We supply floor-care appliances to a large household-goods manufacturer, which sells them under several labels and reopens our prices every year. It wants a low-cost robotic vacuum cleaner for hard floors, charged by a cord and emptied by hand.

1. Volume: 100,000 a year. Factory cost: at most 25 euros without the adapter, as we expect to give 3% back at each yearly talk.
2. The body is at most 320 mm across, flexible parts aside. It passes under furniture that stands 90 mm off the floor, and weighs at most 2 kg.
3. It runs at 14.4 V, draws 13 W on average and cleans hard floor for 0.85 hours on a charge.
4. It charges within 5 hours from the customer's stock adapter: 19 V, 0.6 A, 5.5 x 2.1 mm barrel plug.
5. The customer's returns warehouse has no fire-rated battery store, so the battery must not need one. Service staff must be able to change it without opening the main housing.
6. It travels at 0.25 m/s or faster and crosses floor strips 3 mm high.
7. It collects dirt from a path at least 250 mm wide, and from 30 mm beyond its own body along skirting boards.
8. It holds 100 g of dust. The user empties it without tools.
9. It turns away from furniture at a push of no more than 5 N, and does not drive off a stair.
10. We are a plastics moulder with our own assembly line. Our toolroom can keep up side-moving cores in two of the moulds at most. Line staff use power screwdrivers; they do no fitting or adjusting.

# The design

## Loads on three wheels

The rated mass is 1.55 kg. My tally of the pieces comes nearer 1.7 kg, so I work the loads at 1.7 kg, or 16.7 N. Two driven wheels and a front caster carry it. I estimate the centre of mass 21 mm ahead of the loaded axle, still to be tested. The caster then takes 16.7 x 21/106 = 3.3 N and each drive wheel 6.7 N.

The worst drive case is the 3 mm strip. A 62 mm tyre meets it √(31² − 28²) = 13.3 mm ahead of the axle. The drive's reaction shifts about 0.9 N from the caster to each wheel, so each needs 7.6 N x 13.3 mm = 0.10 N·m.

## Main choices

| Question | Taken | Alternative, and why it loses |
|---|---|---|
| Pick-up | Suction slot and two side brushes | A roller needs a sixth motor, a gear train and bearings that the user can clean. The 25 euro aim rules it out. |
| Cells | Twelve AA NiMH, 850 mAh | Four lithium-ion cells also give 14.4 V and weigh less, but call for the fire store that the customer lacks. |
| Pack's place | Behind the bin, under a rear panel | In the nose, the caster's 45 mm well takes the middle of any battery door. |
| Balance | Steel bar in the nose | Moving the axle back 10 mm puts the wheel bay's corner at √(96.5² + 103.5²) = 141.5 mm, outside the 140 mm body radius. A 150 mm radius is allowed, but adds 15% to the area of the large mouldings. Price decides again. |

## Keeping the nose down

The pack sits behind the axle. The bar is 6 x 20 mm flat steel bent to a 121.5 mm radius over 66°, and weighs 132 g. With it, gravity resists rearing with 16.7 N x 21 mm = 0.35 N·m; both wheels at rated torque give 0.22. Without it, the centre of mass falls to 10.7 mm ahead of the axle and only 0.16 N·m resists, so the nose would lift. Two screws hold the bar for assembly, and four chassis ribs then shut it in with 0.3 mm to spare.

## Fan and bin in 78 mm

The bin is deep over the mouth and shallow over the fan. Measured from the top, the fan's plate lies at 44.5 mm; a 20 mm motor and its tags reach 67. The belly's inner face is at 62, so a round dome in it, 82 mm across, bulges to 70. That still leaves 8 mm to the floor.

The nozzle's throat is 54 x 10.5 mm and ends 3.5 mm off the floor, which clears the strip. A rubber lip behind it ends 1 mm off the floor. I estimate 11 m/s of air under the nozzle, to be tested. The brush hubs stand 152 mm apart and their tufts reach 94 mm, so they sweep 340 mm and turn dirt inward.

## Drives

| Axis | Needed | Available |
|---|---|---|
| Drive wheel | 0.10 N·m on the strip | 0.11 rated, 0.39 at the current limit |
| Side brush | Bristle drag, to be tested | 0.05 N·m at 200 rpm, or 0.53 N at the tips |
| Fan | Airflow, to be tested | 4 mN·m at 11,000 rpm |

Wheels and brushes share one flat motor can, 32 x 17.5 mm, with two windings: 400,000 of one size a year, which serves the price. The fan needs 4.6 W at its shaft against a wheel motor's 1.7 W, so it gets a brushless motor with its driver built in.

Four spur stages give each wheel 72 to 1. At the current limit the last mesh carries 0.39/0.0128 = 30 N. On 4.1 mm of face at module 0.8, with a form factor of 0.3, that is 31 MPa. Module 0.6 with the same teeth would see 55 MPa, too near what moulded nylon bears.

The wheel overhangs its outer bush by 16.5 mm on a 19 mm span, so that bush takes 7.6 x 35.5/19 = 14 N from the wheel's load, before the last gear's push. Each gearcase swings 13° about its motor. The spring gives 5.8 N at the tyre, less than the wheel's 6.7 N, so the arm should rest on its upper stop and fix the nozzle's height in forward travel; a reverse pull of more than about 1 N a wheel lets the arm down. At 1.55 kg the load is only 6.1 N, and the arm's own weight helps the spring, so a softer one has to be worked out. In a dip the wheel drops 10 mm.

## Touch and edges

The bumper moves 3.5 mm and turns two sprung paddles, which break the beams of optical switches. At full stroke the springs push back with 2 x 0.27 N/mm x 7 mm = 3.8 N. Three infrared sensors look down, one at the front and one ahead of each drive wheel.

## Materials and processes

| Pieces | Material | Process, and what it asks |
|---|---|---|
| Shells, covers, bumper, suction mouth, hoods, wheel gearcases, wheel and brush hubs, brush caps, fan, bin, filter frame | ABS | Injection moulding: 0.6 to 1° of draft on most walls, openings under snap hooks to avoid slides |
| Motor pinions, last cluster gears, brush shafts, caster wheel | PA6 | Injection moulding |
| Other gears, brush gearcases, paddles, caster fork | Acetal | Injection moulding; only the fork needs slides, for its cross pin |
| Sensor windows | PC, clear to infrared | Injection moulding, polished |
| Tyres, wiping lip, bumper strip | Natural rubber | Compression moulding |
| Axles | C10C steel | Cold heading, ground journals |
| Nose bar | S235 steel | Cropped, bent, zinc plated |
| Springs | Spring steel | Coiling |
| Filter, flap, gaskets | Felt, rubber, foam | Die cutting |
| Boards | FR4 | Etched and placed |

Bought parts are the motors, pack, bushes, pins, magnets, tufts, connectors, switches, jack, lamp, washers and 62 screws of five kinds.

## Leads, assembly and service

Leads run along both sides of the bin's bay to one main board in the nose. Plugs share a housing only where they share a pin-out, so a wrong plug does no electrical harm, though leads with like plugs can still be swapped, which a run at the end of the line has to catch.

1. Wheel units, brush drives, fan and caster are built on the bench.
2. Mouth, sensors, caster, fan and brush drives go into the chassis; then wheel covers, wheel units, springs and hoods.
3. Bumper, paddles and main board follow.
4. The top shell, with bar, bin and lid, is plugged in on service loops and closed with six screws from below.
5. Pack, rear panel and brushes go on last.

The rear panel slides off to free the pack. Each brush comes off with one screw.

## Check against the brief

| Need | Verdict |
|---|---|
| 25 euros, 3% a year | Not costed: quotes and line times have to be added up before release; served by suction without a roller, the shared motor can and the steel bar |
| 320 mm across | Met: 283 over the bumper strip |
| 90 mm furniture | Met in forward travel with the arms up: 78. Missed in reverse with both fully down, which lifts the rear by 10 x 219/125 = 17.5, to about 95; the softer springs must let the robot's weight hold them up |
| 2 kg | Met: 1.55 rated, 1.7 by tally |
| 13 W, 0.85 h | To be tested: 13 W is 0.90 A, so 850 mAh lasts 0.94 h if all of it is usable |
| Charge in 5 h | To be tested: 0.27 A for the 4 h allowed is 1.08 Ah, 1.27 times the pack, but the current tapers above 18 V. The jack fits the 5.5 x 2.1 plug |
| No fire store; pack changed from outside | Met: NiMH cells, behind a snap-on panel and one plug |
| 0.25 m/s | To be tested: 0.30 at rated load and 14.4 V, but only about 0.25 as the pack nears its 12 V cut-off |
| 3 mm strip | To be tested: 0.5 mm under the nozzle, and tyre grip of 0.48 needed |
| 250 mm path | To be tested: 340 swept, but the throat is only 54 wide |
| 30 mm beyond the body | To be tested along a skirting board: the tufts reach 76 + 94 = 170 to the side, just the 140 + 30 asked; 75 mm tufts would reach 151, only 11 past the body. The floor presses them flatter, out to 21 + √(75.6² − 10.4²) = 96 mm from the hub at most, but their tips trail as they turn. At the front corners they reach 56 past the bumper strip. The two brushes overlap by at least 36 mm in the middle, so tangling there and at the tyres has to be tested |
| 100 g of dust | To be tested: about 0.09 litres lie below the inlet's rim, which takes 100 g only at 1.1 g/cm³, so light fluff will pile above it; if that chokes the filter, the bin must grow |
| Emptied without tools | Met: the lid lifts, the bin comes out by two tabs and its cover unsnaps |
| 5 N push | Missed in the first 2 s of a run, when the robot stops at furniture instead of turning away, as it has not yet crossed the floor behind it. To turn at once it needs a cliff sensor behind each drive wheel; neither is in the model yet. After that to be tested: 3.8 N head-on, before friction; the bumper's ends are unproven |
| Stairs | To be tested forwards, as the tufts sweep under all three sensors and could pass for floor, and in reverse, as no sensor looks down at the rear. The controller runs a wheel backward only over floor that the robot has just crossed. Each run begins with 2 s ahead, about 0.5 m; if furniture or a stair cuts that short, the robot stops. It backs for at most half the time that it has just run ahead, so it stays on that floor unless it backs more than twice as fast. The 0.25 m then left behind it exceeds the 0.12 m that a wheel swings behind the axle in a turn on the spot. As no encoder measures this, the timing has to be tested at a stair, with slipping wheels too |
| Two moulds with side cores | Met: one |
| No fitting or adjusting | Adjusting: met, as gears and sensors seat on moulded stops. Fitting: not shown, as pressed pins, glued magnets and welded brush caps need jigs, still to be worked out |

Three more weak spots stay open. A stalled pair of wheels can reach 0.78 N·m and lift the nose until the controller cuts them off, within a second. The current limit must come down until the pair stays under 0.35, which still covers the strip's 0.10 each. No switch reports a dropped wheel; each arm needs one. The gearcases have no seals beyond their closed joints and the hoods; a run in dust and hair must show whether the axles need them.

All that is open above holds up the robot's release, and two tests come first: the one at a stair, forwards and in reverse, because a robot falling downstairs can hurt someone, and the one of the tufts along a skirting board, because the brief asks for their reach.

design.py (build123d, millimetres) builds the pieces and their assembly, and ends with product, the parts list, where each made piece names the folder of its shop programs. Its other words: bodies: what moves as one, the first standing still; joins: how the copies of a body hold; joints: a tree, each at 0 in the pose drawn; flexible: thin and springy; stops: copies that meet at the end of a range; couples: gears, screws, belts and cables; followers: pushed along until they touch; springs: their two ends; cables: drawn only; order: each copy with the way it comes from, and how far; show: about six seconds of the product at work; limbs: a latch, tab or flap that bends as part of its piece; yearly: how many are made in a year; spec: the ratings, loads, sizes and flows of such a product; drives: what moves each axis; tools: tool points with their payload. Part 1 of 3:

FILE: design.py
"""Z = 0 is its top face and +z points to its wheels; +y is forward. Walls, bosses and
mouldings that carry other pieces are drawn at their height in the robot."""
import math
from functools import cache
from typing import NamedTuple

from build123d import *


ADD, CUT, KEEP = Mode.ADD, Mode.SUBTRACT, Mode.INTERSECT
SIDES = (-1, 1)

# Mouldings and their screws
WALL, THIN, RIB = 2, 1.5, 1.4
DRAFT, CASE_DRAFT, SHUT_OFF = 0.6, 1, 3  # an edge at which the halves of a mould shut on each other leans by SHUT_OFF
COVE, THIN_COVE, ROOT_R = WALL / 2, THIN / 2, WALL / 4  # radii of the inside corners between walls, and at the roots of ribs
BOSS_D, EAR_D, EAR_T, EAR_SOCKET = 5.8, 8.8, 2, 1  # a lug's socket drops over the tip of its boss
SCREW_D, PILOT_D, CLEAR_D = 2.9, 2.3, 3.2
SMALL_SCREW_D, SMALL_PILOT_D, SMALL_CLEAR_D = 2.2, 1.7, 2.5
PIN_D, PIN_TIGHT_D, PIN_SLIP_D, PIN_RUN_D, PIN_BOSS_D = 2, 1.98, 2.05, 2.2, 4.8
PIN_FLOOR, PIN_SPARE = 0.7, 0.8  # under the end of a gear's pin, and the room for its length's tolerance of 0.5
HOOK_BARB, HOOK_PLAY, HOOK_TIP, HOOK_LUG = 0.7, 0.1, 2.4, 1  # snap hooks
WASHER_D, WASHER_T = 9, 0.8  # ISO 7093 M3

# Body
BODY_R, BELLY_Z, SEAM_Z, BELLY_EDGE_R = 140, 64, 38, 24
NOSE_R, NOSE_EDGE_R, STEP_Y = 127, 8, 19  # the front half stands back behind the bumper
PLATE_Z = BELLY_Z - WALL  # inner face of the underside
GROUND_Z = 78  # where the floor lies when the robot stands on its wheels
DOME_D, DOME_Z, DOME_SLOPE = 82, 70, 26
MOP_X, MOP_Y, MOP_H, MOP_BASE, MOP_TOP = 52, -34.5, 9, (12, 39), (8, 24.5)
MOP_SLOT, MOP_SLOT_Y = (4, 9.5), -38.5
APRON = [(-49, 53), (49, 53), (37, 84), (-37, 84)]  # shallow field ahead of the mouth
APRON_DEPTH, APRON_STEP_Y, APRON_SLOT, APRON_SLOT_AT = 0.6, 72.5, (7.5, 2.5), (38, 61)
NICK, NICK_AT, NICK_DEPTH = (4, 3.5), (63, 97), 2.5  # a small pocket ahead of each brush
DIMPLE_AT, DIMPLE_D, DIMPLE_Z = (35.5, 101), 17, 56
SIDE_TOWER_AT = (127, -36)
REAR_TOWER_AT, REAR_LUG_Z = (55, -112), 48  # under the rear panel
TOWER_D, TOWER_BORE_D, TOWER_Z = 9.2, 6.2, 21  # the top shell's bosses end at TOWER_Z
LEAD_FORKS = [(54, -9), (60.8, -9)]  # prongs that hold the leads
NOSE_BAR, NOSE_BAR_R, NOSE_BAR_ARC, NOSE_BAR_SCREW = (6, 20), 121.5, 66, 27  # flat steel that balances the pack and the wheel motors
NOSE_STOP_RS, NOSE_STOP_ANGLES, NOSE_STOP_GAP = (121.6, 124.6), (10, 16), 0.3  # ribs of the chassis reach past the main board and shut the bar in

# Rear panel and battery
DOOR_Y, DOOR_NARROW, DOOR_WIDE, DOOR_FLARE, DOOR_GAP = -74, 59, 64, (-97, -104), 0.25
VENT_XS, VENT_W, VENT_Y, VENT_END_R = (4, 12, 20, 41.5, 49.5), 1.8, -83, 137.5
VENT_BRIDGES, VENT_BRIDGE_W = (-92, -104, -120), 1.4
GRIP_X, GRIP_YS, GRIP_W, GRIP_Z = 30.5, (-113, -87), 9, 51
RIDGE_XS, RIDGE_YS = (35, 48), (-77, -79, -81)
ARROW = [(-8, -77), (0, -81.5), (8, -77)]
FOOT_YS, FOOT_X = (-95, -83), 61.5
TONGUE_X, TONGUE_W, TONGUE_L, TONGUE_T, BARB = 46.5, 8, 16, 1.6, 0.8
DOOR_LEDGE = (-37, 37, DOOR_Y - 2, DOOR_Y + 2)  # carries the panel's front edge
RAIL_XS, RAIL_Z, RAIL_KNEE_Y, DOOR_LEAD_IN = (52.5, 54.5), 55, -100, 1.2  # the panel slides home on two rails
CELL_D, CELL_L = 14.5, 50.5  # AA cell
PACK_W, PACK_L, PACK_H = 6 * CELL_D + 0.4, CELL_L + 0.5, 2 * CELL_D + 0.4  # twelve cells in a sleeve
PACK_Y, PACK_Z = -76.5, 19.8
PACK_SOCKET_AT, PACK_SOCKET_Z, PACK_FLANGE, PACK_GRIP = (16.5, -68.5), 55.5, (11.4, 1.2), 11  # the pack's plug lies on top of it, under the rear panel
CREST_XS = (CELL_D / 2, 3 * CELL_D / 2)  # ribs hold the pack on the crests of its cells

# Flat motors with a 32 mm can: brushed for wheels and brushes, brushless and longer for the fan
MOTOR_D, MOTOR_L, MOTOR_BOSS_D, MOTOR_BOSS_H, MOTOR_SHAFT_D, MOTOR_SHAFT_L = 32, 17.5, 6.2, 1.4, 2, 10
MOTOR_SCREW_R, MOTOR_SCREW_D, MOTOR_TAG_R, MOTOR_TAG_L = 11, 2.5, 10.5, 2.5
MOTOR_THREAD_L, MOTOR_SCREW_L, FAN_MOTOR_L = 2, 3, 20  # screws go 1.5 into the plunged holes of the can's face
SHAFT_TIGHT_D = 1.92  # on the shaft's knurl, which is drawn plain

# Spur gears
MODULE, PINION_TEETH, WHEEL_TEETH = 0.6, 12, 36
CLUSTER_WEB_D, CLUSTER_HUB_D = 17, 9  # the hub is wider than the bosses it runs on, to take the gate
FINAL_MODULE, FINAL_TEETH, GEAR_WEB_D, GEAR_SPOKES = 0.8, 32, 18.5, 3
SHIFT, BACKLASH, PRESSURE_ANGLE = 0.3, 0.06, 20
FACE, PINION_FACE, FINAL_FACE, GEAR_STEP, FIRST_GEAR, END_PLAY = 3, 4, 5.2, 3.7, 2.6, 0.2
CENTRES = MODULE * (PINION_TEETH + WHEEL_TEETH) / 2
FINAL_CENTRES = FINAL_MODULE * (PINION_TEETH + FINAL_TEETH) / 2
STAGE_RATIO, FINAL_RATIO = WHEEL_TEETH / PINION_TEETH, FINAL_TEETH / PINION_TEETH

# Drive wheels
TYRE_D, TYRE_X, TYRE_W, TREAD_RIBS, TREAD_GROOVE = 62, 99, 16, 36, 1.4
RIM_D, RIM_KEYS, TYRE_STRETCH, HUB_BOSS_D = 54, 6, 1.5, 9.5
AXLE_Y, AXLE_Z, AXLE_D, AXLE_X, AXLE_L, AXLE_ROUND_L, AXLE_HEX = -32, 57, 6, 68.5, 42.5, 29.5, 5
JOURNAL_D, KNURL_D, AXLE_TAP_L = 5.96, 6.1, 9
BUSH_D, BUSH_L, BUSH_ZS = 10, 4, (-1, 18)  # sintered bush 6 x 10 x 4; both stand proud of the case's walls
PIVOT_Y, SWING = -74, 13  # the arm swings about its motor, 10 mm at the tyre
CASE_X, CASE_W, CASE_NOSE_R, CASE_BOSS_R = 71, 20, 16.5, 6.5
CASE_MOTOR_R, CASE_GEAR_R, CASE_CORNER_R, COLLAR_R, TRUNNION_D = 19, 13.5, 3.5, 17.4, 8
CASE_SCREWS = [(-4, -20), (8, 19), (63, 18.5)]  # from the pivot; the last is the lug that stops on the chassis
CASE_SEAT_CORNERS = [(30, 4.5), (56, 4.5), (30, 17)]
FIRST_GEAR_ANGLE, LAST_GEAR_ANGLE, WHEEL_MOTOR_ANGLE = -40, 215, 50
WHEEL_SPRING_Y, WHEEL_SPRING_D, WHEEL_SPRING_WIRE, WHEEL_SPRING_FREE, WHEEL_SPRING_COILS = -22, 11, 0.7, 45, 13
ARM_WELL, WHEEL_WELL = (65.5, 96.5, -93.5, -1), (94, 117.5, -67.5, 4.5)
ARM_LEDGE_Y = -14.5  # the arm's stop, under the cover
HOOD_Z, HOOD_EARS = 10, [(68, 6.5), (80, -101), (104, -75)]
COVER, COVER_WINDOW, COVER_NOTCH, COVER_SCREW_AT = (64, 97, -91.5, -1), (70.4, 91.6, -48.5, -15.4), (66, 9.6), (79.5, 3)
COVER_PAD = (60, 99.5, -96, -60)
COVER_TONGUE = (76, 85, -93.1)

# Side brushes
BRUSH_AT, BRUSH_PHASES, TUFTS = (76, 72), {-1: 19, 1: 3}, 8
BRUSH_WELL_D, BRUSH_WELL_Z, BRUSH_BULGE_D = 44, 58, 57
BRUSH_HUB_D, BRUSH_HUB_Z, BRUSH_CAP_D, BRUSH_CAP_Z, BRUSH_RECESS_D = 36, 59, 34, 72, 10.6
BRUSH_WINDOW, BRUSH_WINDOW_R, BRUSH_LOBE_D, BRUSH_LOBE_R = (3.4, 5), 10.5, 6.5, 16.5
TUFT_Z, TUFT_D, TUFT_ROOT, TUFT_R, TUFT_FAN, BRISTLE_D = 66, 3.2, (12.4, 21), 94, 12, 0.35  # 30 past the body at the side
TUFT_SLOPE, TUFT_Z_R = 15, 15  # the seats aim the tufts at the floor, which bends their tips up by 9; they cross TUFT_Z at this radius
BRISTLE_RING_DS = (27.4, 30.2)
BRUSH_SHAFT_D, BRUSH_HEX, BRUSH_HEX_Z, BRUSH_STUB_D, BRUSH_BEARING_D = 8, 6, 65, 3, 12
BOX_Z, BOX_LID_Z, BOX_TURN, BOX_RS = 39.2, 54, 6, (13.5, 15.5)
BRUSH_PIN_L = 14
BOX_EARS, BOX_HOOK_AT = [(-18.5, -22), (18.5, -22), (0, -62.5)], (16, -32)

# Caster
CASTER_Y, CASTER_ANGLE, CASTER_WELL_D, CASTER_WELL_Z = 85, 60, 45, 52.5
CASTER_D, CASTER_TOP_Z, CASTER_WHEEL_D, CASTER_WHEEL_W, TRAIL = 36, 72, 22, 8, 8
CASTER_STEM_D, CASTER_SOCKET_Z, CASTER_PIN_L = 7, 43, 24

# Suction mouth: a nozzle that rises from a tray to 3.5 off the floor, with a rubber lip behind it
MOUTH_Y, MOUTH_GAP, MOUTH_SKIRT, MOUTH_LIP_Z = 37, (113, 21), (110, 18), 65
MOUTH_BOW = 2  # the long sides of tray and nozzle bow out by this much
THROAT_Y, THROAT, NOZZLE_BASE, NOZZLE_Z = 34, (54, 10.5), (78, 14.6), 74.5
DUCT, MOUTH_FLANGE_Z, MOUTH_EARS = (58, 14.6), 55, [(-28, 54), (28, 54), (-28, 11.5), (28, 11.5)]
MOUTH_RIB_X = 33.5
SCRAPER_X, SCRAPER_YS = 53, (19.5, 32)
BLADE_ROWS = [(BELLY_Z, 50, 3), (70, 49.8, 2.4), (77, 38, 1.6)]  # height, half length and thickness of the lip
SCRAPER_PEG_AT, SCRAPER_PEG_D, SCRAPER_PEG_H = (32, 23), 2.6, 4

# Cliff sensors: centre and heading of each fitting
CLIFFS = [(1, 114, 0), (107.5, 26, -76), (-107.5, 26, -104)]
CLIFF_L, CLIFF_W, CLIFF_T, CLIFF_SCREW_U, CLIFF_SLOT_US = 25, 9, 1.2, 9, (2.5, 5.2)
CLIFF_EYE, CLIFF_EYE_US, CLIFF_WALL_U = (5.4, 6.4), (-8, -2), -5  # a wall runs out through the window and keeps the lamp's light off the receiver
CLIFF_WALL, CLIFF_LENS_T = (0.9, 6), 0.8
CLIFF_GATE_AT, GATE_POCKET = (6.8, 2.8), (2.4, 0.6)  # the scar of a window's gate lies in a pocket of its seat
CLIFF_BOARD, CLIFF_BOARD_Z, CLIFF_POST_U, CLIFF_SOCKET_U = (-20, 13, -4.6, 5.5), 54.5, -16, 3.6

# Bumper
BUMPER_R, BUMPER_ZS, BUMPER_EDGE_R, BUMPER_LIP_R, BUMPER_END_Y, STROKE = 141.5, (7, 57), 15, 131, 24, 3.5
BUMPER_SWELL, BUMPER_SWELL_R = 1, 160  # the wall swells inward where it is cut away round a brush
STRIP_ZS, STRIP_T, STRIP_Y = (20, 30), 1.5, 40
TAB_Z, BUMPER_POST_AT, BUMPER_POST_D, SIDE_TAB, FRONT_TAB = 38.3, (107, 52), 5.4, (101, 142, 41, 67), (-13, 13, 123, 142)
TAB_RIB, TAB_RIB_Z, SIDE_RIB_YS, FRONT_RIB_XS = 1.6, 46, (41.8, 47, 61, 66.2), (2.4, 7.3, 12.2)  # four deep ribs carry each side tab and six the front one
PADDLE_AT, PADDLE_Z, PADDLE_T, PADDLE_REACH, PADDLE_NOSE_Y, PADDLE_POST_Z = (24, 112), 43.5, 4, 23, 123.5, 51
OPTO_AT = (14.5, 92)
PADDLE_SPRING_D, PADDLE_SPRING_WIRE, PADDLE_SPRING_L, PADDLE_SPRING_FREE, PADDLE_SPRING_COILS = 5, 0.4, 13, 16.5, 10

# Fan, under the round cover
FAN_Y, FAN_PLATE_Z, FAN_TOP_Z, FAN_EYE_D = -32, 44.5, 28, 28
SCROLL_R, SCROLL_STEP, SCROLL_TONGUE_X, SCROLL_END_Y, SCROLL_OPEN_Y = 40, 2.6, -17.8, -37, -24  # the radius grows by a step in each quarter
GUARD_XS = (-7, 0, 7)
EXHAUST = [(-40.3, -73.5), (4, -73.5), (-18, -47.2), (-40.3, -47.2)]  # duct from the fan's outlet to the pack's bay and its vents
FAN_EARS, FAN_HOOK_PLACES = [(39.8, 23), (-40, 23), (26.4, -37.5)], [(-43, -5, 180), (37.5, 0, 0)]
IMPELLER_D, IMPELLER_Z, IMPELLER_H, BLADES, BLADE_T = 58, 39.6, 8.8, 11, 1.2

# Top shell, lid and dust bin
TOP_EDGE_R, BRIM_Z = 14, 6.5
LID_R, LID_REAR_Y, LID_Z, LID_T, LID_OPEN = 83, -72.5, 0.2, 2.5, 98
LID_RELIEF = 0.7  # the lid's rear corners swing back as it rises, so its rear half is struck from a centre this far ahead
HINGE_Y, HINGE_Z, HINGE_XS, HINGE_REACH, HINGE_D, HINGE_END_X = -77, 3.3, (23, 33), 3.4, 3, 42
HINGE_POCKET, HINGE_POCKET_Z = (-43, 43, -81.9, -70), 10
TAIL_X, TAIL_L, TAIL_ROOM = 30, 9, 9.9  # the lid's tail swings down into a pocket and stops on its wall
MAGNET_Y, MAGNET_D, MAGNET_T, MAGNET_GAP = 71, 10, 3, 0.5
PANEL_Y, PANEL, PANEL_Z, JACK_X = 103, (56, 22), 8.5, 17
FINGER_NOTCH = (-13, 13, 79.5, 100, 6)  # runs from under the lid's edge into the switch's recess: 14.5 free ahead of the edge
SOUNDER_AT, SOUND_HOLE_D, SOUND_HOLE_R = (-28, 86), 1.5, 2.8
SCOOP, SCOOP_Z = (50, 74, 7, 35), 15.5
THUMB_TAB, THUMB_TAB_Y, BIN_KEY, BIN_KEY_Y, BIN_KEY_Z = (5, 18), 21, (24, RIB), 53, 17
BIN, BIN_CORNER_R, BIN_STEP_Y, BIN_PLAY = (-52.3, 52.3, -64, 61), 10, 12.3, 0.7
BIN_RIM_Z, BIN_SHALLOW_Z, BIN_DEEP_Z, GASKET_T, SQUEEZE = 4.5, 21, 45, 4, 1.3  # soft open-cell foam, 15 kPa: the gaskets push back with 6 N
SEAL_W, SEAL_T, SEAL_GAP, SEAL_LEAD_IN = 3, 4, 2, (1.1, 2)  # foam round the cover's lip, squeezed by a third
CHIMNEY_Z, FLAP_T, FLAP_PEGS, FLAP_PEG_D = 20, 0.5, [(-18, 45.5), (18, 45.5)], 3.2
FLAP, FLAP_HOLE_D, FLAP_ROOT_Y, FLAP_OPEN, GASKET_W = (-30, 30, 26.5, 50.5, 3), 3.3, 42, 45, 5.5
FILTER, FILTER_R, FILTER_Z, FILTER_T, FILTER_SQUEEZE = (70, 50), 4, 12, 3, 0.6
FILTER_HOOK_X, FILTER_TAB, FAN_GASKET_L = 40, (20, 9), 90

# Main board
BOARD_Z, BOARD_T, BOARD_R, BOARD_Y, BOARD_X = 36, 1.6, 121, 66, 96
BOARD_REAR_POST, BOARD_NOTCH = (46, 72), (0, 10, 109, 125)
SOCKETS = {"left brush": (-72, 71), "right brush": (72, 71), "fan": (-60, 80), "left wheel": (-60, 71), "right wheel": (60, 71),
           "battery": (61.25, 80), "switch": (0, 82), "jack": (50, 92), "lamp": (-50, 92)}
SENSOR_SOCKETS = {"front cliff": (-11, 114), "right cliff": (72, 80), "left cliff": (-72, 80)}
SOCKET_PITCH, SENSOR_PITCH, SOCKET_H, PLUG_H = 2.5, 2, 7, 9.5  # JST XH and PH
PLUG_GRIP = PLUG_H - SOCKET_H
JST = {"XH": (SOCKET_PITCH, SOCKET_H, 3), "PH": (SENSOR_PITCH, SOCKET_H, 2), "ZH": (1.5, 4.5, 1)}  # pitch, height and amperes
# Leads share a housing only where they share a pin-out, so none fits a socket in which it would do harm.
# Each housing has its series, its poles, the first of the two poles that are wired, and its leads.
HOUSINGS = {"Power": ("XH", 2, 1, ["left brush", "right brush", "fan"]), "Drive": ("PH", 2, 1, ["left wheel", "right wheel"]),
            "Supply": ("XH", 3, 1, ["battery"]), "Isolator": ("XH", 4, 3, ["switch"]), "Charge": ("PH", 4, 2, ["jack"]), "Signal": ("ZH", 2, 1, ["lamp"])}
HOUSING_OF = {name: kind for kind, (*_, leads) in HOUSINGS.items() for name in leads}


# ---------------------------------------------------------------- sketches and features
def polar(r, angle, about=(0, 0)):
    return about[0] + r * math.cos(math.radians(angle)), about[1] + r * math.sin(math.radians(angle))


def bearing(a, b):
    """Direction from a to b, in degrees."""
    return math.degrees(math.atan2(b[1] - a[1], b[0] - a[0]))


def turned(point, angle, to=(0, 0)):
    return polar(math.hypot(*point), bearing((0, 0), point) + angle, to)


def pair(x, y):
    return [(-x, y), (x, y)]


def facing_out(x, y):
    return [(-x, y, 180), (x, y, 0)]


def both(outline):
    """An outline and its mirror image on the other side of the robot."""
    return outline + outline.mirror(Plane.YZ)


def disc(d, *places):
    with BuildSketch() as sketch:
        with Locations(*places or [(0, 0)]):
            Circle(d / 2)
    return sketch.sketch


def slab(x0, x1, y0, y1, r=0, grow=0):
    with BuildSketch() as sketch:
        with Locations(((x0 + x1) / 2, (y0 + y1) / 2)):
            Rectangle(x1 - x0 + 2 * grow, y1 - y0 + 2 * grow)
        if r and r + grow > 0:
            fillet(sketch.vertices(), r + grow)
    return sketch.sketch


def tile(size, at=(0, 0), r=0, grow=0):
    return slab(at[0] - size[0] / 2, at[0] + size[0] / 2, at[1] - size[1] / 2, at[1] + size[1] / 2, r, grow)


def oval(size, at=(0, 0), grow=0):
    with BuildSketch() as sketch:
        with Locations(at):
            SlotOverall(max(size) + 2 * grow, min(size) + 2 * grow, rotation=90 * (size[1] > size[0]))
    return sketch.sketch


def bowed(size, at, grow=0):
    """An oval of four arcs, whose long sides bow out."""
    a, b = size[0] / 2 + grow, size[1] / 2 + grow
    end_r = b - MOUTH_BOW
    u, v = polar(end_r, 90 - 2 * math.degrees(math.atan(MOUTH_BOW / (a - end_r))), (a - end_r, 0))
    points = [(at[0] + x, at[1] + y) for x, y in ((u, -v), (a, 0), (u, v), (0, b), (-u, v), (-a, 0), (-u, -v), (0, -b), (u, -v))]
    with BuildSketch() as sketch:
        with BuildLine():
            for k in range(0, 8, 2):
                ThreePointArc(*points[k:k + 3])
        make_face()
    return sketch.sketch


def figure(points):
    with BuildSketch() as sketch:
        Polygon(*points, align=None)
    return sketch.sketch


def hexagon(across_flats):
    with BuildSketch() as sketch:
        RegularPolygon(across_flats / 2, 6, major_radius=False)
    return sketch.sketch


def belt(circles, grow=0):
    """The outline of a belt round circles (centre, radius), given anticlockwise."""
    circles = [(c, r + grow) for c, r in circles]
    spans = list(zip(circles, circles[1:] + circles[:1]))
    normals = [bearing(a, b) - math.degrees(math.acos((ra - rb) / math.dist(a, b))) for (a, ra), (b, rb) in spans]
    with BuildSketch() as sketch:
        with BuildLine():
            for ((a, ra), (b, rb)), before, normal in zip(spans, normals[-1:] + normals, normals):
                CenterArc(a, ra, before, (normal - before) % 360)
                Line(polar(ra, normal, a), polar(rb, normal, b))
        make_face()
    return sketch.sketch


def rounded(outline, outer_r, inner_r):
    """The outline with its outer and its inner corners rounded."""
    with BuildSketch() as sketch:
        add(outline)
        for amount in (-outer_r, outer_r + inner_r, -inner_r):
            offset(amount=amount)
    return sketch.sketch


def round_about(outline, count, start=0):
    return Sketch([f for k in range(count) for f in (Rot(0, 0, start + 360 * k / count) * outline).faces()])


def prism(outline, z0, z1, lean=DRAFT, edge=0, behind=0):
    """The outline at z0, narrowing by its draft toward z1; edge rounds the far end, behind runs on past z0."""
    way = math.copysign(1, z1 - z0)
    solids = []
    for face in outline.faces():
        solid = Solid.extrude(Pos(0, 0, z0 - way * behind) * face, (0, 0, z1 - z0 + way * behind))
        if lean:
            walls = [f for f in solid.faces() if abs(f.normal_at().Z) < 0.5]
            solid = solid.draft(walls, Plane((0, 0, z0), z_dir=(0, 0, way)), lean)
        if edge > 0:
            solid = solid.fillet(edge, solid.faces().sort_by(Axis.Z)[-1 if way > 0 else 0].outer_wire().edges())
        solids.append(solid)
    return Part(solids)


def pad(outline, z0, z1, lean=DRAFT, **more):
    add(prism(outline, z0, z1, lean, **more).solids())


def pocket(outline, z0, z1, lean=DRAFT, **more):
    add(prism(outline, z0, z1, lean, **more).solids(), mode=CUT)


def blend(r, *levels):
    """Rounds the inside corners that the last feature left on these levels."""
    on_level = lambda edge, z: all(abs((edge @ t).Z - z) < 1e-3 for t in (0, 0.5, 1))
    fillet([edge for edge in edges(Select.LAST) if any(on_level(edge, z) for z in levels)], r)


def round_along(point, r):
    """Rounds the edge next to a point, and on along all that continue it."""
    fillet(min(edges(), key=lambda edge: edge.distance_to(point)), r)


def rooted(ribs):
    """Adds ribs or bosses that reach into a wall, and rounds their roots."""
    for rib in ribs.solids():
        add(rib)
        fillet(edges(Select.NEW), ROOT_R)


def cores(d, places, z0, z1, lead_in=0, lean=0):
    """The pins that core round holes from z0 to z1, with a lead-in at z0; lean narrows them toward z1."""
    mouth = [(d / 2 + min(lead_in, 0.4), z0), (d / 2, z0 + math.copysign(lead_in, z1 - z0))] if lead_in else [(d / 2, z0)]
    tip = (d / 2 - abs(z1 - z0) * math.tan(math.radians(lean)), z1)
    pin = Solid.revolve(Face(Wire.make_polygon([(r, 0, z) for r, z in [(0, z0), *mouth, tip, (0, z1)]])), 360, Axis.Z)
    return [Pos(*at) * pin for at in places]


def pilots(places, z0, z1, d=PILOT_D):
    """The drafted holes in which tapping screws form their threads."""
    return cores(d + 0.05, places, z0, z1, 0.3, DRAFT)


def holes(d, places, z0, z1, lead_in=0, lean=0):
    add(cores(d, places, z0, z1, lead_in, lean), mode=CUT)


def rod(d, start, end):
    way = Vector(end) - Vector(start)
    return Solid.make_cylinder(d / 2, way.length, Plane(start, z_dir=way))


def along_x(points, x0, x1):
    """An outline of (y, z) points, run from x0 to x1."""
    return Solid.extrude(Face(Wire.make_polygon([(x0, y, z) for y, z in points])), (x1 - x0, 0, 0))


def both_sides(*solids):
    return [*solids, *(solid.mirror(Plane.YZ) for solid in solids)]


class Hooks(NamedTuple):
    """Snap hooks that stand on root_z beside edges at places (x, y, heading away from the edge), and catch them at catch_z."""
    places: list
    root_z: float
    catch_z: float
    width: float
    thick: float = 1.1
    back: float = 0  # slope of the barb's back: 0 locks, 1 lets go at a pull
    window: float = 1.2  # how far the opening under the barb reaches in from the edge

    def past(self, z, by):
        return z + by * math.copysign(1, self.catch_z - self.root_z)

    def strips(self, u0, u1, wider=0):
        strip = slab(-self.width / 2 - wider, self.width / 2 + wider, u0, u1)
        return Sketch([f for x, y, heading in self.places for f in (Pos(x, y) * Rot(0, 0, heading - 90) * strip).faces()])

    def arms(self):
        crest, outside, z = HOOK_PLAY - HOOK_BARB, HOOK_PLAY + self.thick, lambda by: self.past(self.catch_z, by)
        arm = along_x([(HOOK_PLAY + 0.1, self.root_z), (outside + 0.2, self.root_z), (outside, z(HOOK_TIP)), (HOOK_PLAY + 0.2, z(HOOK_TIP)),
                       (crest, z(0.4 - crest * self.back)), (crest, z(-crest * self.back)), (HOOK_PLAY, z(-HOOK_PLAY * self.back))], -self.width, self.width)
        arm &= prism(tile((self.width, 10)), self.root_z, z(HOOK_TIP + 1), SHUT_OFF)
        return [Pos(x, y) * Rot(0, 0, heading - 90) * arm for x, y, heading in self.places]

    def shelves(self, reach):
        """What the hooks stand on, where they lie outside their piece's outline."""
        return self.strips(-3 * HOOK_LUG, reach, THIN)

    def windows(self):
        return prism(self.strips(-self.window, HOOK_PLAY + 0.1), self.root_z, self.past(self.root_z, -WALL - 0.5), -DRAFT)

    def lugs(self):
        """What the hooks catch, on the other piece."""
        return prism(self.strips(-2 * HOOK_LUG, 0), self.root_z, self.catch_z)


def ears(places, seat_z, clear=CLEAR_D, thick=EAR_T):
    """Lugs that seat on chassis bosses whose tips lie at seat_z."""
    pad(disc(EAR_D, *places), seat_z - thick, seat_z + EAR_SOCKET, 0)
    holes(BOSS_D + 0.3, places, seat_z + EAR_SOCKET, seat_z, 0.3)
    holes(clear, places, seat_z - thick, seat_z)


def motor_seat(at, angle, z0, z1):
    """Centring hole and two screw holes for the flat motor's face."""
    holes(MOTOR_BOSS_D + 0.15, [at], z0, z1, 0.3)
    holes(MOTOR_SCREW_D + 0.3, [polar(s * MOTOR_SCREW_R, angle, at) for s in SIDES], z0, z1)


def teeth(module, count, shift):
    """An involute spur gear with a tooth on +x."""
    alpha = math.radians(PRESSURE_ANGLE)
    pitch_r = module * count / 2
    base_r, tip_r, root_r = pitch_r * math.cos(alpha), pitch_r + module * (1 + shift), pitch_r - module * (1.25 - shift)
    involute = lambda a: math.tan(a) - a
    thickness = module * (math.pi / 2 + 2 * shift * math.tan(alpha)) - BACKLASH
    half = lambda r: math.degrees(thickness / (2 * pitch_r) + involute(alpha) - involute(math.acos(min(base_r / r, 1))))
    radii = [root_r + (tip_r - root_r) * k / 4 for k in range(5)]
    edges = []
    for centre in (360 * k / count for k in range(count)):
        rising, falling = ([Vector(polar(r, centre + s * half(r))) for r in radii] for s in SIDES)
        edges += [Edge.make_spline(rising), Edge.make_line(rising[-1], falling[-1]), Edge.make_spline(falling[::-1]),
                  Edge.make_line(falling[0], polar(root_r, centre + 360 / count - half(root_r)))]
    return Sketch([Face(Wire(edges))])


def meshed(centres, counts):
    """The angle at which each gear of a train stands, the motor's pinion first."""
    angles = [0]
    for a, b, count in zip(centres, centres[1:], counts):
        line = bearing(a, b)
        angles.append(line + 180 + 180 / count - (angles[-1] - line) * PINION_TEETH / count)
    return angles


# ---------------------------------------------------------------- places worked out from the sizes
AXLE = (AXLE_Y - PIVOT_Y, AXLE_Z - SEAM_Z)  # in the gearcase: x forward and y toward the floor, from the pivot
GEAR_1, GEAR_3 = polar(CENTRES, FIRST_GEAR_ANGLE), polar(FINAL_CENTRES, LAST_GEAR_ANGLE, AXLE)
GEAR_2 = polar(CENTRES, bearing(GEAR_1, GEAR_3) - math.degrees(math.acos(math.dist(GEAR_1, GEAR_3) / 2 / CENTRES)), GEAR_1)  # well clear of the pinion
WHEEL_TRAIN = [(0, 0), GEAR_1, GEAR_2, GEAR_3, AXLE]
BRUSH_TRAIN = [(0, -k * CENTRES) for k in (3, 2, 1, 0)]
GEAR_ZS = [FIRST_GEAR + k * GEAR_STEP for k in range(4)]  # from the motor's face
AXLE_Z0, TYRE_Z0 = AXLE_X - CASE_X, TYRE_X - CASE_X
GEAR_HUB_ZS = (BUSH_ZS[0] + BUSH_L + END_PLAY, BUSH_ZS[1] - END_PLAY)  # the axle's gear fills the room between its bushes
KNURL_ZS = [z - AXLE_Z0 for z in GEAR_HUB_ZS]
ARM_X = CASE_X + CASE_W / 2
SEAT_V = CASE_SEAT_CORNERS[1][1] - CASE_CORNER_R
HOOD_STOP_Z = SEAM_Z + turned(CASE_SEAT_CORNERS[1], -SWING)[1] - CASE_CORNER_R
TOWERS = pair(*DIMPLE_AT) + pair(*SIDE_TOWER_AT) + pair(*REAR_TOWER_AT)
HOOD_SCREWS = [place for ear in HOOD_EARS for place in pair(*ear)]
BOX_SCREWS = [turned(ear, s * BOX_TURN, (s * BRUSH_AT[0], BRUSH_AT[1])) for s in SIDES for ear in BOX_EARS]
FAN_SCREWS = [(x, y + FAN_Y) for x, y in FAN_EARS]
BOARD_SCREWS = pair(*PADDLE_AT) + pair(*BOARD_REAR_POST)
CLIFF_SCREWS, CLIFF_POSTS = ([polar(u, angle, (x, y)) for x, y, angle in CLIFFS] for u in (CLIFF_SCREW_U, CLIFF_POST_U))
BUMPER_YAW = round(math.degrees(STROKE / 2 / BUMPER_POST_AT[0]), 2)  # one post at each end of its slot
PADDLE_X = PADDLE_AT[0] + PADDLE_REACH
PADDLE_SEAT_Y = PADDLE_AT[1] - PADDLE_T / 2 - PADDLE_SPRING_L
CASTER_AXLE_Z = GROUND_Z - CASTER_WHEEL_D / 2
LID_SEAT_Z = LID_Z + LID_T
MAGNET_Z = LID_SEAT_Z + MAGNET_T + MAGNET_GAP  # face of the shell's magnet
SLIDE_Z = PLATE_Z - 0.1  # the rear panel slides on this level
RAIL_UNDERSIDE = [(DOOR_Y, RAIL_Z), (RAIL_KNEE_Y, RAIL_Z), (RAIL_KNEE_Y - 4, REAR_LUG_Z - WALL), (RAIL_KNEE_Y - 7, REAR_LUG_Z - WALL)]
NOSE_BAR_SCREWS = pair(*polar(NOSE_BAR_R - NOSE_BAR[0] / 2 - BOSS_D / 2 - 0.5, 90 - NOSE_BAR_SCREW))
NOSE_BAR_SEAT_Z = WALL + COVE  # on two ribs, clear of the round at the front wall's root
NOSE_BAR_Z = NOSE_BAR_SEAT_Z + NOSE_BAR[1]
BAY_SHALLOW_Z, BAY_DEEP_Z = BIN_SHALLOW_Z + GASKET_T, BIN_DEEP_Z + GASKET_T
SEAL_Z = BIN_RIM_Z + THIN_COVE  # the seal lies clear of the round at its lip's root
FAR = 160  # beyond the body in every direction
BOX_HOOKS = Hooks(facing_out(*BOX_HOOK_AT), BOX_LID_Z, BOX_LID_Z - 6, 5)
FAN_HOOKS = Hooks(FAN_HOOK_PLACES, FAN_PLATE_Z - WALL, FAN_PLATE_Z - WALL - 7.5, 6)
COVER_HOOKS = Hooks(facing_out(BIN[1] + HOOK_LUG, THUMB_TAB_Y), BIN_RIM_Z, BIN_RIM_Z + 8, 6, 1.3, back=1)  # 14 N at a tab frees its side
FILTER_HOOKS = Hooks(facing_out(FILTER_HOOK_X, FAN_Y), BIN_SHALLOW_Z - THIN, FILTER_Z - THIN, 6, back=1)  # 7 N at the tab frees both
HINGE_HOOKS = Hooks([(s * (HINGE_END_X - 3), HINGE_Y + t * HINGE_D / 2, t * 90) for s in SIDES for t in SIDES],
                    HINGE_POCKET_Z, HINGE_Z - 0.7, 5, 1.5, back=1, window=HINGE_D)


# ---------------------------------------------------------------- chassis and what closes it
def at_cliffs(outline):
    return Sketch([f for x, y, angle in CLIFFS for f in (Pos(x, y) * Rot(0, 0, angle) * outline).faces()])


def well_outline(grow=0):
    return slab(*ARM_WELL, 1.5, grow) + slab(*WHEEL_WELL, 4, grow)


def cover_outline(grow=0):
    return slab(*COVER, 1.5, grow) + disc(EAR_D + 2 * grow, COVER_SCREW_AT)


def door_outline(grow=0):
    narrow, wide = DOOR_NARROW + grow, DOOR_WIDE + grow
    right = [(wide, -FAR), (wide, DOOR_FLARE[1]), (narrow, DOOR_FLARE[0] + grow), (narrow, DOOR_Y + grow)]
    with BuildSketch() as outline:
        Polygon(*right, *[(-x, y) for x, y in right[::-1]], align=None)
        fillet(outline.vertices().group_by(Axis.Y)[-1], 5 + grow)
    return outline.sketch


def scraper_outline(grow=0):
    return slab(-SCRAPER_X, SCRAPER_X, *SCRAPER_YS, 3, grow)


def rear_lug_outline():
    x, y = REAR_TOWER_AT
    return both(slab(x - TOWER_D / 2 - 1, DOOR_WIDE + WALL, y - TOWER_D / 2 - 1, y + TOWER_D / 2 + 1))


def over_rear_lugs():
    return prism(rear_lug_outline(), REAR_LUG_Z, BELLY_Z, -SHUT_OFF)


def rim_notches():
    """Where the bumper's tabs and the paddles pass the front wall."""
    x0, x1, y0, y1 = SIDE_TAB
    tabs = both(slab(x0, x1, y0 - STROKE - 1.8, y1 + 1.8) - disc(2 * (NOSE_R - 2 * WALL))) + slab(*FRONT_TAB, grow=1.8)
    paddles = both(slab(PADDLE_X - 6.3, PADDLE_X + 7.3, PADDLE_AT[1] - 2.3, NOSE_R))
    return prism(tabs, SEAM_Z, TAB_RIB_Z + 0.3, SHUT_OFF, behind=1) + prism(paddles, SEAM_Z, PADDLE_Z + PADDLE_T / 2 + 1, SHUT_OFF, behind=1)


def belly(inset=0):
    """The round underside with its rolled edge; the surfaces inside it run on past the seam."""
    return prism(disc(2 * (BODY_R - inset)), SEAM_Z, BELLY_Z - inset, edge=BELLY_EDGE_R - inset, behind=20 * bool(inset))


@cache
def chassis_skin(inset=0, room=False):
    """The chassis as one solid, or what lies deeper than inset under its surface; as the room inside, it has round corners and leaves out the wheel wells."""
    top, more = BELLY_Z - inset, dict(behind=20 * bool(inset))
    with BuildPart() as nose:
        pad(disc(2 * (NOSE_R - inset)), SEAM_Z, top, edge=NOSE_EDGE_R - inset, **more)
        pocket(slab(-FAR, FAR, -FAR, STEP_Y - 6), 0, GROUND_Z, 0)
    with BuildPart() as skin:
        add(belly(inset))
        pocket(slab(-FAR, FAR, STEP_Y - inset, FAR), SEAM_Z, GROUND_Z, -DRAFT, behind=30)
        add(nose.part)
        pad(disc(BRUSH_BULGE_D - 2 * inset, *pair(*BRUSH_AT)), SEAM_Z, top, edge=3 - inset, **more)
        if room:
            pocket(both(rounded(well_outline(WALL - 0.2), COVE, WALL)), SEAM_Z, BELLY_Z, -DRAFT, behind=30)
            for s in SIDES:
                round_along((s * (ARM_WELL[0] - WALL), AXLE_Y, top), COVE)
                round_along((s * (BODY_R - 10), STEP_Y - inset, (SEAM_Z + top) / 2), COVE)
        else:
            pad(both(slab(*COVER_PAD, 4, -inset)), top, SEAM_Z + 4, -DRAFT)
        pad(disc(DOME_D - 1.25 * inset, (0, FAN_Y)), top, DOME_Z - inset, DOME_SLOPE, edge=COVE * room)
        if not inset:
            blend(COVE, top)
        for at in pair(MOP_X, MOP_Y):  # mop mounts
            loft([Pos(0, 0, top) * tile(MOP_BASE, at, grow=-0.7 * inset), Pos(0, 0, top + MOP_H) * tile(MOP_TOP, at, grow=-0.7 * inset)], ruled=True)
        add([prism(disc(BRUSH_WELL_D + 2 * inset, *pair(*BRUSH_AT)), BELLY_Z, BRUSH_WELL_Z - inset, 2, edge=1 + inset),
             prism(disc(CASTER_WELL_D + 2 * inset, (0, CASTER_Y)), BELLY_Z, CASTER_WELL_Z - inset, 2, edge=2.5 + inset),
             prism(disc(DIMPLE_D + 2 * inset, *pair(*DIMPLE_AT)), BELLY_Z, DIMPLE_Z - inset, 2)], mode=CUT)
        if room:
            blend(COVE, top)
        pocket(both(cover_outline(0.25 + inset)), BELLY_Z, PLATE_Z - inset, 0)
        pocket(both(tile(APRON_SLOT, APRON_SLOT_AT, grow=0.7 * inset) + tile(NICK, NICK_AT, grow=0.7 * inset)), BELLY_Z, BELLY_Z - NICK_DEPTH - 0.7 * inset, 2)
        pocket(at_cliffs(tile((CLIFF_L, CLIFF_W), r=1, grow=0.2 + 0.6 * inset)), BELLY_Z, BELLY_Z - CLIFF_T - 0.8 * inset, 0)
    return skin.part


def chassis_ribs():
    """All that stands on the inside of the chassis."""
    root = BELLY_Z
    with BuildPart() as seat:  # pocket for the end of a paddle's spring
        half = PADDLE_SPRING_D / 2 + 0.4
        pad(slab(PADDLE_X - half - RIB, PADDLE_X + half + RIB, PADDLE_SEAT_Y - RIB, PADDLE_SEAT_Y + 4), PADDLE_Z - half, root, -DRAFT)
        pocket(slab(PADDLE_X - half, PADDLE_X + half, PADDLE_SEAT_Y, PADDLE_SEAT_Y + 6), PADDLE_Z - half, root)
        pad(slab(PADDLE_X - RIB / 2, PADDLE_X + RIB / 2, PADDLE_SEAT_Y - 0.5, PADDLE_SEAT_Y + 4), PADDLE_Z + half - 0.2, root, -DRAFT)
    with BuildPart() as holder:  # two channels take the flange of the pack's socket, and the pull of its plug
        (x, y), (w, h) = PACK_SOCKET_AT, socket_size(2, SOCKET_PITCH)
        flange = (x, y - PACK_FLANGE[1] / 2)
        pad(tile(PACK_FLANGE, flange, grow=RIB + 0.2) - tile(PACK_FLANGE, flange, grow=0.2) - tile((w + 0.4, 10), flange), PACK_SOCKET_Z - h / 2, root, -DRAFT)
        pad(tile((RIB, 5), (x, y - 2.5)), PACK_SOCKET_Z + h / 2, root, -DRAFT)
    posts = [(BOSS_D, HOOD_SCREWS, SEAM_Z), (BOSS_D, pair(*BOARD_REAR_POST), BOARD_Z), (BOSS_D, BOX_SCREWS, BOX_LID_Z + THIN),
             (BOSS_D, FAN_SCREWS, FAN_PLATE_Z - EAR_SOCKET), (BOSS_D, MOUTH_EARS, MOUTH_FLANGE_Z + EAR_SOCKET),
             (BOSS_D, pair(*COVER_SCREW_AT), PLATE_Z - 11), (BOSS_D - 1, CLIFF_POSTS + CLIFF_SCREWS, CLIFF_BOARD_Z),
             (PIN_D, CLIFF_SCREWS, CLIFF_BOARD_Z - 2.5), (7.6, pair(*PADDLE_AT), PADDLE_POST_Z), (BOSS_D - 0.4, pair(*PADDLE_AT), BOARD_Z),
             (7.6, pair(*BUMPER_POST_AT), TAB_Z + WALL + 0.2), (CASTER_STEM_D + 2 * WALL, [(0, CASTER_Y)], CASTER_SOCKET_Z),
             (TOWER_D, TOWERS[:4], TOWER_Z - EAR_SOCKET)]
    with BuildPart() as ribs:
        add([prism(disc(d, *places), tip_z, root, -DRAFT) for d, places, tip_z in posts])
        pad(disc(BUMPER_POST_D, *pair(*BUMPER_POST_AT)), TAB_Z + WALL + 0.2, TAB_Z - 0.2, 0)
        pad(both(Sketch([tile((RIB, 4), at) for at in LEAD_FORKS])), 46, root, -DRAFT)
        pad(at_cliffs(tile((CLIFF_WALL[0], CLIFF_W - 1), (CLIFF_WALL_U, 0))), CLIFF_BOARD_Z + 0.3, root, -DRAFT)
        add([*both_sides(seat.part), holder.part])
        add(chassis_skin(WALL / 2), mode=KEEP)
    return ribs.part


def exhaust_duct():
    with BuildSketch() as duct:
        offset(figure(EXHAUST), 1.2, kind=Kind.INTERSECTION)
        add([figure(EXHAUST), slab(-FAR, FAR, -FAR, EXHAUST[0][1])], mode=CUT)
    return prism(duct.sketch, FAN_PLATE_Z + 0.1, DOME_Z, -DRAFT) & chassis_skin(WALL / 2)


def nose_stops():
    """Ribs on the front wall that run on past the seam, to the nose bar's edge."""
    strips = both(Sketch([Rot(0, 0, 90 - angle) * slab(NOSE_STOP_RS[0], NOSE_R, -RIB / 2, RIB / 2) for angle in NOSE_STOP_ANGLES]))
    with BuildPart() as stops:
        pad(strips, NOSE_BAR_Z + NOSE_STOP_GAP, BELLY_Z, -DRAFT)
        pocket(disc(2 * FAR) - disc(2 * NOSE_STOP_RS[1]), NOSE_BAR_Z + NOSE_STOP_GAP, SEAM_Z)
        add(chassis_skin(WALL / 2), mode=KEEP)
    return stops.part


def pivot_bores():
    """Plain bearings of the right wheel arm: its motor collar and its trunnion."""
    return Part([rod(2 * COLLAR_R + 0.4, (ARM_WELL[0] - 4, PIVOT_Y, SEAM_Z), (ARM_WELL[0] + 1, PIVOT_Y, SEAM_Z)),
                 rod(TRUNNION_D + 0.3, (ARM_WELL[1] - 1, PIVOT_Y, SEAM_Z), (ARM_WELL[1] + 2.6, PIVOT_Y, SEAM_Z))])


def tongue_windows():
    x0, x1, y = COVER_TONGUE
    return prism(both(slab(x0 - 0.5, x1 + 0.5, y - 0.2, y + 8)), PLATE_Z - 3, PLATE_Z, 0)


def wheel_openings():
    x0, x1, y0, y1 = WHEEL_WELL
    return prism(both(slab(ARM_WELL[0] + 0.6, x1 - 0.5, y0 + 0.5, ARM_LEDGE_Y) - slab(COVER[1], FAR, -FAR, FAR)
                      + slab(ARM_WELL[0] + 0.6, ARM_WELL[1] - 2, ARM_WELL[2] + 5, y0 + 5)
                      + slab(COVER[1] - 0.2, x1 - 0.5, y0 + 0.5, y1 - 1, 3)), GROUND_Z, SEAM_Z + 8, 0)


def tower_bores(grow=0):
    return prism(disc(TOWER_BORE_D + 2 * grow, *TOWERS), TOWER_Z + WALL - grow, BELLY_Z, -DRAFT)


def door_opening():
    return prism(door_outline(), SEAM_Z, GROUND_Z, -DRAFT, behind=1)


def door_guides():
    """The ledge and the two rails that carry the rear panel, with their lead-ins."""
    x0, x1, y0, y1 = DOOR_LEDGE
    low, joint_y, (end_y, end_z) = SLIDE_Z - TONGUE_T, DOOR_Y + 0.4, RAIL_UNDERSIDE[-1]
    ledge = along_x([(y1, low), (y0, low), (y0, SLIDE_Z - 1), (y0 + 1, SLIDE_Z), (joint_y, SLIDE_Z), (joint_y, PLATE_Z), (y1, PLATE_Z)], x0, x1)
    rail = along_x([*RAIL_UNDERSIDE, (end_y, SLIDE_Z - 4), (RAIL_KNEE_Y, SLIDE_Z), (DOOR_Y, SLIDE_Z)], 0, FAR) & prism(slab(*RAIL_XS, -FAR, 0), SLIDE_Z, end_z, -DRAFT)
    root = prism(slab(*RAIL_XS, DOOR_Y, DOOR_Y + 8), RAIL_Z, SLIDE_Z, -DRAFT) + prism(slab(*RAIL_XS, joint_y, DOOR_Y + 8), SLIDE_Z, PLATE_Z, 0)
    return [ledge, *both_sides(rail, root)]


def make_chassis():
    with BuildPart() as lugs:  # the rear screw towers stand on lugs under the rear panel
        add(over_rear_lugs())
        add(prism(both(slab(DOOR_WIDE - 1, DOOR_WIDE + WALL, -FAR, 0)), REAR_LUG_Z, BELLY_Z, -DRAFT), mode=KEEP)
        add(door_opening(), mode=CUT)
        add(belly(WALL / 2), mode=KEEP)
        pad(rear_lug_outline(), REAR_LUG_Z - WALL, REAR_LUG_Z, 0)
        pad(disc(TOWER_D, *TOWERS[4:]), TOWER_Z - EAR_SOCKET, REAR_LUG_Z - 1, -DRAFT)
    openings = [
        prism(bowed(MOUTH_GAP, (0, MOUTH_Y)) + scraper_outline(0.3), BELLY_Z, PLATE_Z, 0),
        prism(both(tile(MOP_SLOT, (MOP_X, MOP_SLOT_Y))), BELLY_Z + MOP_H, BELLY_Z + MOP_H - 3, 0),
        *[prism(at_cliffs(tile(CLIFF_EYE, (u + s * 0.4, 0), 1)), BELLY_Z, PLATE_Z - 2, 0) for s, u in zip(SIDES, CLIFF_EYE_US)],
        prism(both(tile((TONGUE_W + 1, 4.6), (TONGUE_X, DOOR_Y + TONGUE_L - 1.6))), PLATE_Z, PLATE_Z + BARB, 0),  # the rear panel's catches
        prism(at_cliffs(disc(GATE_POCKET[0], CLIFF_GATE_AT)), BELLY_Z - CLIFF_T, BELLY_Z - CLIFF_T - GATE_POCKET[1], 0),
        *cores(BRUSH_BEARING_D + 0.3, pair(*BRUSH_AT), BRUSH_WELL_Z - WALL, BRUSH_WELL_Z, 0.4),
        *cores(CASTER_STEM_D + 0.3, [(0, CASTER_Y)], CASTER_WELL_Z, CASTER_SOCKET_Z, 0.4, DRAFT)]
    screw_holes = [
        *cores(CLEAR_D, TOWERS, TOWER_Z, TOWER_Z + WALL),
        *cores(BOSS_D + 0.3, TOWERS, TOWER_Z - EAR_SOCKET, TOWER_Z, 0.3),
        *pilots(HOOD_SCREWS, SEAM_Z, PLATE_Z - 6),
        *pilots(BOARD_SCREWS, BOARD_Z, PLATE_Z - 1),
        *pilots(BOX_SCREWS, BOX_LID_Z + THIN, PLATE_Z + 0.5),
        *pilots(FAN_SCREWS, FAN_PLATE_Z - EAR_SOCKET, PLATE_Z),
        *pilots(pair(*BUMPER_POST_AT), TAB_Z - 0.2, PLATE_Z - 1),
        *pilots(pair(*COVER_SCREW_AT), PLATE_Z, PLATE_Z - 9.5),
        *pilots(MOUTH_EARS, MOUTH_FLANGE_Z + EAR_SOCKET, PLATE_Z, SMALL_PILOT_D),
        *pilots(CLIFF_POSTS, CLIFF_BOARD_Z, PLATE_Z, SMALL_PILOT_D),
        *pilots(CLIFF_SCREWS, BELLY_Z - CLIFF_T, CLIFF_BOARD_Z + 1.5, SMALL_PILOT_D)]
    with BuildPart() as well:  # a wall round each wheel unit has the saddles of its pivot
        pad(well_outline(0.2), SEAM_Z, BELLY_Z, behind=1)
        add(chassis_skin(WALL), mode=KEEP)
        round_along((ARM_WELL[0], AXLE_Y, PLATE_Z - WALL), ROOT_R)
        round_along((WHEEL_WELL[1], AXLE_Y, PLATE_Z), ROOT_R)
    with BuildPart() as chassis:
        add(chassis_skin())
        add(chassis_skin(WALL, room=True), mode=CUT)
        rooted(exhaust_duct())
        add([door_opening(), *both_sides(well.part, pivot_bores())], mode=CUT)
        pocket(figure(APRON), BELLY_Z, BELLY_Z - APRON_DEPTH / 2, 0)
        pocket(figure(APRON) & slab(-FAR, FAR, 0, APRON_STEP_Y), BELLY_Z, BELLY_Z - APRON_DEPTH, 0)
        add([chassis_ribs(), nose_stops(), lugs.part, *door_guides()])
        pad(at_cliffs(tile(CLIFF_WALL, (CLIFF_WALL_U, 0))), BELLY_Z - CLIFF_T, BELLY_Z + CLIFF_LENS_T, 0)
        add([wheel_openings(), tongue_windows(), rim_notches(), tower_bores(), *openings, *screw_holes], mode=CUT)
    return chassis.part


def door_skin(inset=0):
    with BuildPart() as skin:
        add(belly(inset))
        size = (GRIP_W, GRIP_YS[1] - GRIP_YS[0])
        pocket(both(oval(size, (GRIP_X, sum(GRIP_YS) / 2), 0.8 * inset)), BELLY_Z, GRIP_Z - 0.8 * inset, 3, edge=2 + 0.8 * inset)
    return skin.part


def door_blank():
    return prism(door_outline(-DOOR_GAP), SEAM_Z, GROUND_Z)

def door_hooks():
    """Feet that slide under the chassis at the sides, and the two tongues ahead."""
    return both(slab(DOOR_NARROW - 3, FOOT_X, *FOOT_YS) + slab(TONGUE_X - TONGUE_W / 2, TONGUE_X + TONGUE_W / 2, DOOR_Y - 2.5, DOOR_Y + TONGUE_L))


def door_vents():
    with BuildSketch() as vents:
        add([slab(x - VENT_W / 2, x + VENT_W / 2, -math.sqrt(VENT_END_R ** 2 - x * x), VENT_Y) for x in VENT_XS])
        add([slab(0, FAR, y - VENT_BRIDGE_W / 2, y + VENT_BRIDGE_W / 2) for y in VENT_BRIDGES], mode=CUT)
    return prism(both(vents.sketch), BELLY_Z, SEAM_Z + 1)


def make_rear_panel():
    tip, top_z, rib_y = DOOR_Y + TONGUE_L, PACK_Z + PACK_H + 0.1, PACK_Y - 8
    # A pull of 20 N at the grips rides the barbs' 45 degree backs out of their catches
    barb = along_x([(tip - 3.2 - BARB, SLIDE_Z), (tip - 1, SLIDE_Z), (tip - 2.6, SLIDE_Z + BARB), (tip - 3.2, SLIDE_Z + BARB)], TONGUE_X - TONGUE_W / 2, TONGUE_X + TONGUE_W / 2)
    lead_in = lambda y, z, way, size, *xs: along_x([(y, z), (y - 2 * size, z), (y, z + way * size)], *xs)
    lead_ins = [lead_in(tip, SLIDE_Z, -1, 0.5, 0, DOOR_NARROW), lead_in(FOOT_YS[1], SLIDE_Z, -1, 0.8, DOOR_NARROW, FOOT_X),
                lead_in(rib_y + 0.1, top_z, 1, 2 * DOOR_LEAD_IN, 0, VENT_XS[1])]
    with BuildPart() as hold_down:  # ribs that hold the battery down
        pad(both(slab(CREST_XS[0] - RIB / 2, CREST_XS[0] + RIB / 2, PACK_Y - PACK_L + 8, rib_y)), top_z, BELLY_Z, -DRAFT)
        add(belly(WALL / 2), mode=KEEP)
    with BuildPart() as panel:
        add(door_skin())
        add(door_skin(WALL), mode=CUT)
        add(door_blank(), mode=KEEP)
        pad(door_hooks(), SLIDE_Z - TONGUE_T, SLIDE_Z, 0)
        add([prism(door_hooks(), SLIDE_Z, PLATE_Z, 0) & door_blank(), *both_sides(barb), hold_down.part])
        add(both_sides(*lead_ins), mode=CUT)
        pocket(disc(2 * (BODY_R - WALL + DOOR_LEAD_IN)), SEAM_Z, SEAM_Z + 2 * DOOR_LEAD_IN, 40)  # rides up on the shell's rim
        ridges = both(Sketch([slab(*RIDGE_XS, y - 0.5, y + 0.5) for y in RIDGE_YS]))
        add([prism(ridges + figure(ARROW), BELLY_Z, BELLY_Z - 0.5, 0), door_vents()], mode=CUT)
    return panel.part


def right_wheel_cover():
    x0, x1, y = COVER_TONGUE
    with BuildPart() as cover:
        pad(cover_outline(), PLATE_Z, BELLY_Z, 0)
        pocket(slab(*COVER_WINDOW, 0.6) + slab(COVER_NOTCH[0], COVER[1] - WALL, AXLE_Y - COVER_NOTCH[1] / 2, AXLE_Y + COVER_NOTCH[1] / 2), PLATE_Z, BELLY_Z, 0)
        holes(CLEAR_D, [COVER_SCREW_AT], PLATE_Z, BELLY_Z)
        holes(BOSS_D + 0.4, [COVER_SCREW_AT], BELLY_Z, BELLY_Z - 0.7)
        pad(slab(COVER[1] - WALL, COVER[1] - 0.3, COVER_WINDOW[2] - 8, ARM_LEDGE_Y - 1.5), PLATE_Z, PLATE_Z - THIN, 0)  # rib
        pad(slab(x0, x1, y, y + 4), PLATE_Z - 0.2, PLATE_Z - 1.7, 0)  # tongue
        pad(slab(x0, x1, COVER[2], y + 4), PLATE_Z - 0.2, PLATE_Z, 0)
    return cover.part


def mirrored(part, about):
    with BuildPart() as other:
        add(part)
        mirror(about=about, mode=Mode.REPLACE)
    return other.part


def make_right_wheel_cover():
    return right_wheel_cover()


def make_left_wheel_cover():
    return mirrored(right_wheel_cover(), Plane.YZ)


def make_cliff_window():
    with BuildPart() as window:
        pad(tile((CLIFF_L, CLIFF_W), r=1), 0, CLIFF_T, 0)
        pad(slab(-CLIFF_L / 2 + 0.6, CLIFF_SLOT_US[0] - 0.6, -CLIFF_W / 2 + 0.6, CLIFF_W / 2 - 0.6), CLIFF_T, CLIFF_T + CLIFF_LENS_T, 10)
        for u in range(-10, 1, 2):  # ribs of the lens
            pad(tile((1, CLIFF_W - 2.4), (u, 0)), CLIFF_T + CLIFF_LENS_T, CLIFF_T + CLIFF_LENS_T + 0.3, 20)
        pocket(slab(*CLIFF_SLOT_US, -CLIFF_W / 2 + 1.2, CLIFF_W / 2 - 1.2), 0, CLIFF_T, 0)
        pocket(tile(CLIFF_WALL, (CLIFF_WALL_U, 0), grow=0.15), 0, 2 * CLIFF_T, 0)
        holes(SMALL_CLEAR_D, [(CLIFF_SCREW_U, 0)], 0, CLIFF_T)
    return window.part


def nozzle_skin(inset=0):
    at = (0, THROAT_Y)
    with BuildPart() as nozzle:
        loft([Pos(0, 0, MOUTH_FLANGE_Z + WALL) * bowed(NOZZLE_BASE, at, -inset), Pos(0, 0, NOZZLE_Z) * bowed(THROAT, at, THIN - inset)], ruled=True)
    return nozzle.part


def mouth_rim(grow=0):
    return oval(MOUTH_GAP, (0, MOUTH_Y), 0.5 + grow) + slab(-SCRAPER_X - 0.8, SCRAPER_X + 0.8, SCRAPER_YS[0] - 3, MOUTH_Y - 2, 1.5, grow)


def make_suction_mouth():
    tray, throat, flange_top = (0, MOUTH_Y), (0, THROAT_Y), MOUTH_FLANGE_Z + WALL
    with BuildPart() as hollow:  # cored out under the nozzle's sloping ends
        x = DUCT[0] / 2 + 0.4
        loft([Pos(0, 0, MOUTH_FLANGE_Z) * slab(x, x + 7, THROAT_Y - 3, THROAT_Y + 3), Pos(0, 0, 66) * slab(x + 0.2, x + 1.6, THROAT_Y - 2.8, THROAT_Y + 2.8)], ruled=True)
    with BuildPart() as mouth:
        ear_ys = sorted(y for x, y in MOUTH_EARS)
        pad(mouth_rim(WALL) + slab(-MOUTH_RIB_X - 2, MOUTH_RIB_X + 2, ear_ys[0] - EAR_D / 2 - 0.5, ear_ys[-1] + EAR_D / 2 + 0.5, 3), MOUTH_FLANGE_Z, flange_top, 0)
        pad(mouth_rim(THIN), flange_top, PLATE_Z, CASE_DRAFT)  # seats on the chassis all round, so that no exhaust blows out by the nozzle
        pocket(mouth_rim(), flange_top, PLATE_Z, -CASE_DRAFT)
        blend(ROOT_R, flange_top)
        struts = both(Sketch([slab(MOUTH_RIB_X - RIB / 2, MOUTH_RIB_X + RIB / 2, *ys) for ys in ((ear_ys[0] - 2, THROAT_Y - 4), (THROAT_Y + 4, ear_ys[-1] + 2))]))
        pad(struts, MOUTH_FLANGE_Z, BAY_DEEP_Z + WALL + 0.2)  # a blow on the nozzle goes through these ribs into the bin's bay
        blend(ROOT_R, MOUTH_FLANGE_Z)
        ears(MOUTH_EARS, MOUTH_FLANGE_Z + EAR_SOCKET, SMALL_CLEAR_D)
        pad(bowed(MOUTH_SKIRT, tray), flange_top, MOUTH_LIP_Z)
        blend(ROOT_R, flange_top)
        pocket(bowed(MOUTH_SKIRT, tray, -THIN), MOUTH_LIP_Z, flange_top, edge=THIN_COVE)
        add(nozzle_skin())
        pad(disc(SCRAPER_PEG_D, *pair(*SCRAPER_PEG_AT)), flange_top, flange_top + SCRAPER_PEG_H, edge=0.5)
        pad(oval(DUCT, throat), MOUTH_FLANGE_Z, BAY_DEEP_Z - SQUEEZE)
        blend(ROOT_R, MOUTH_FLANGE_Z)
        add([hollow.part, hollow.part.mirror(Plane.YZ)], mode=CUT)
        pocket(bowed(THROAT, throat), NOZZLE_Z, BAY_DEEP_Z - SQUEEZE, -DRAFT)
    return mouth.part
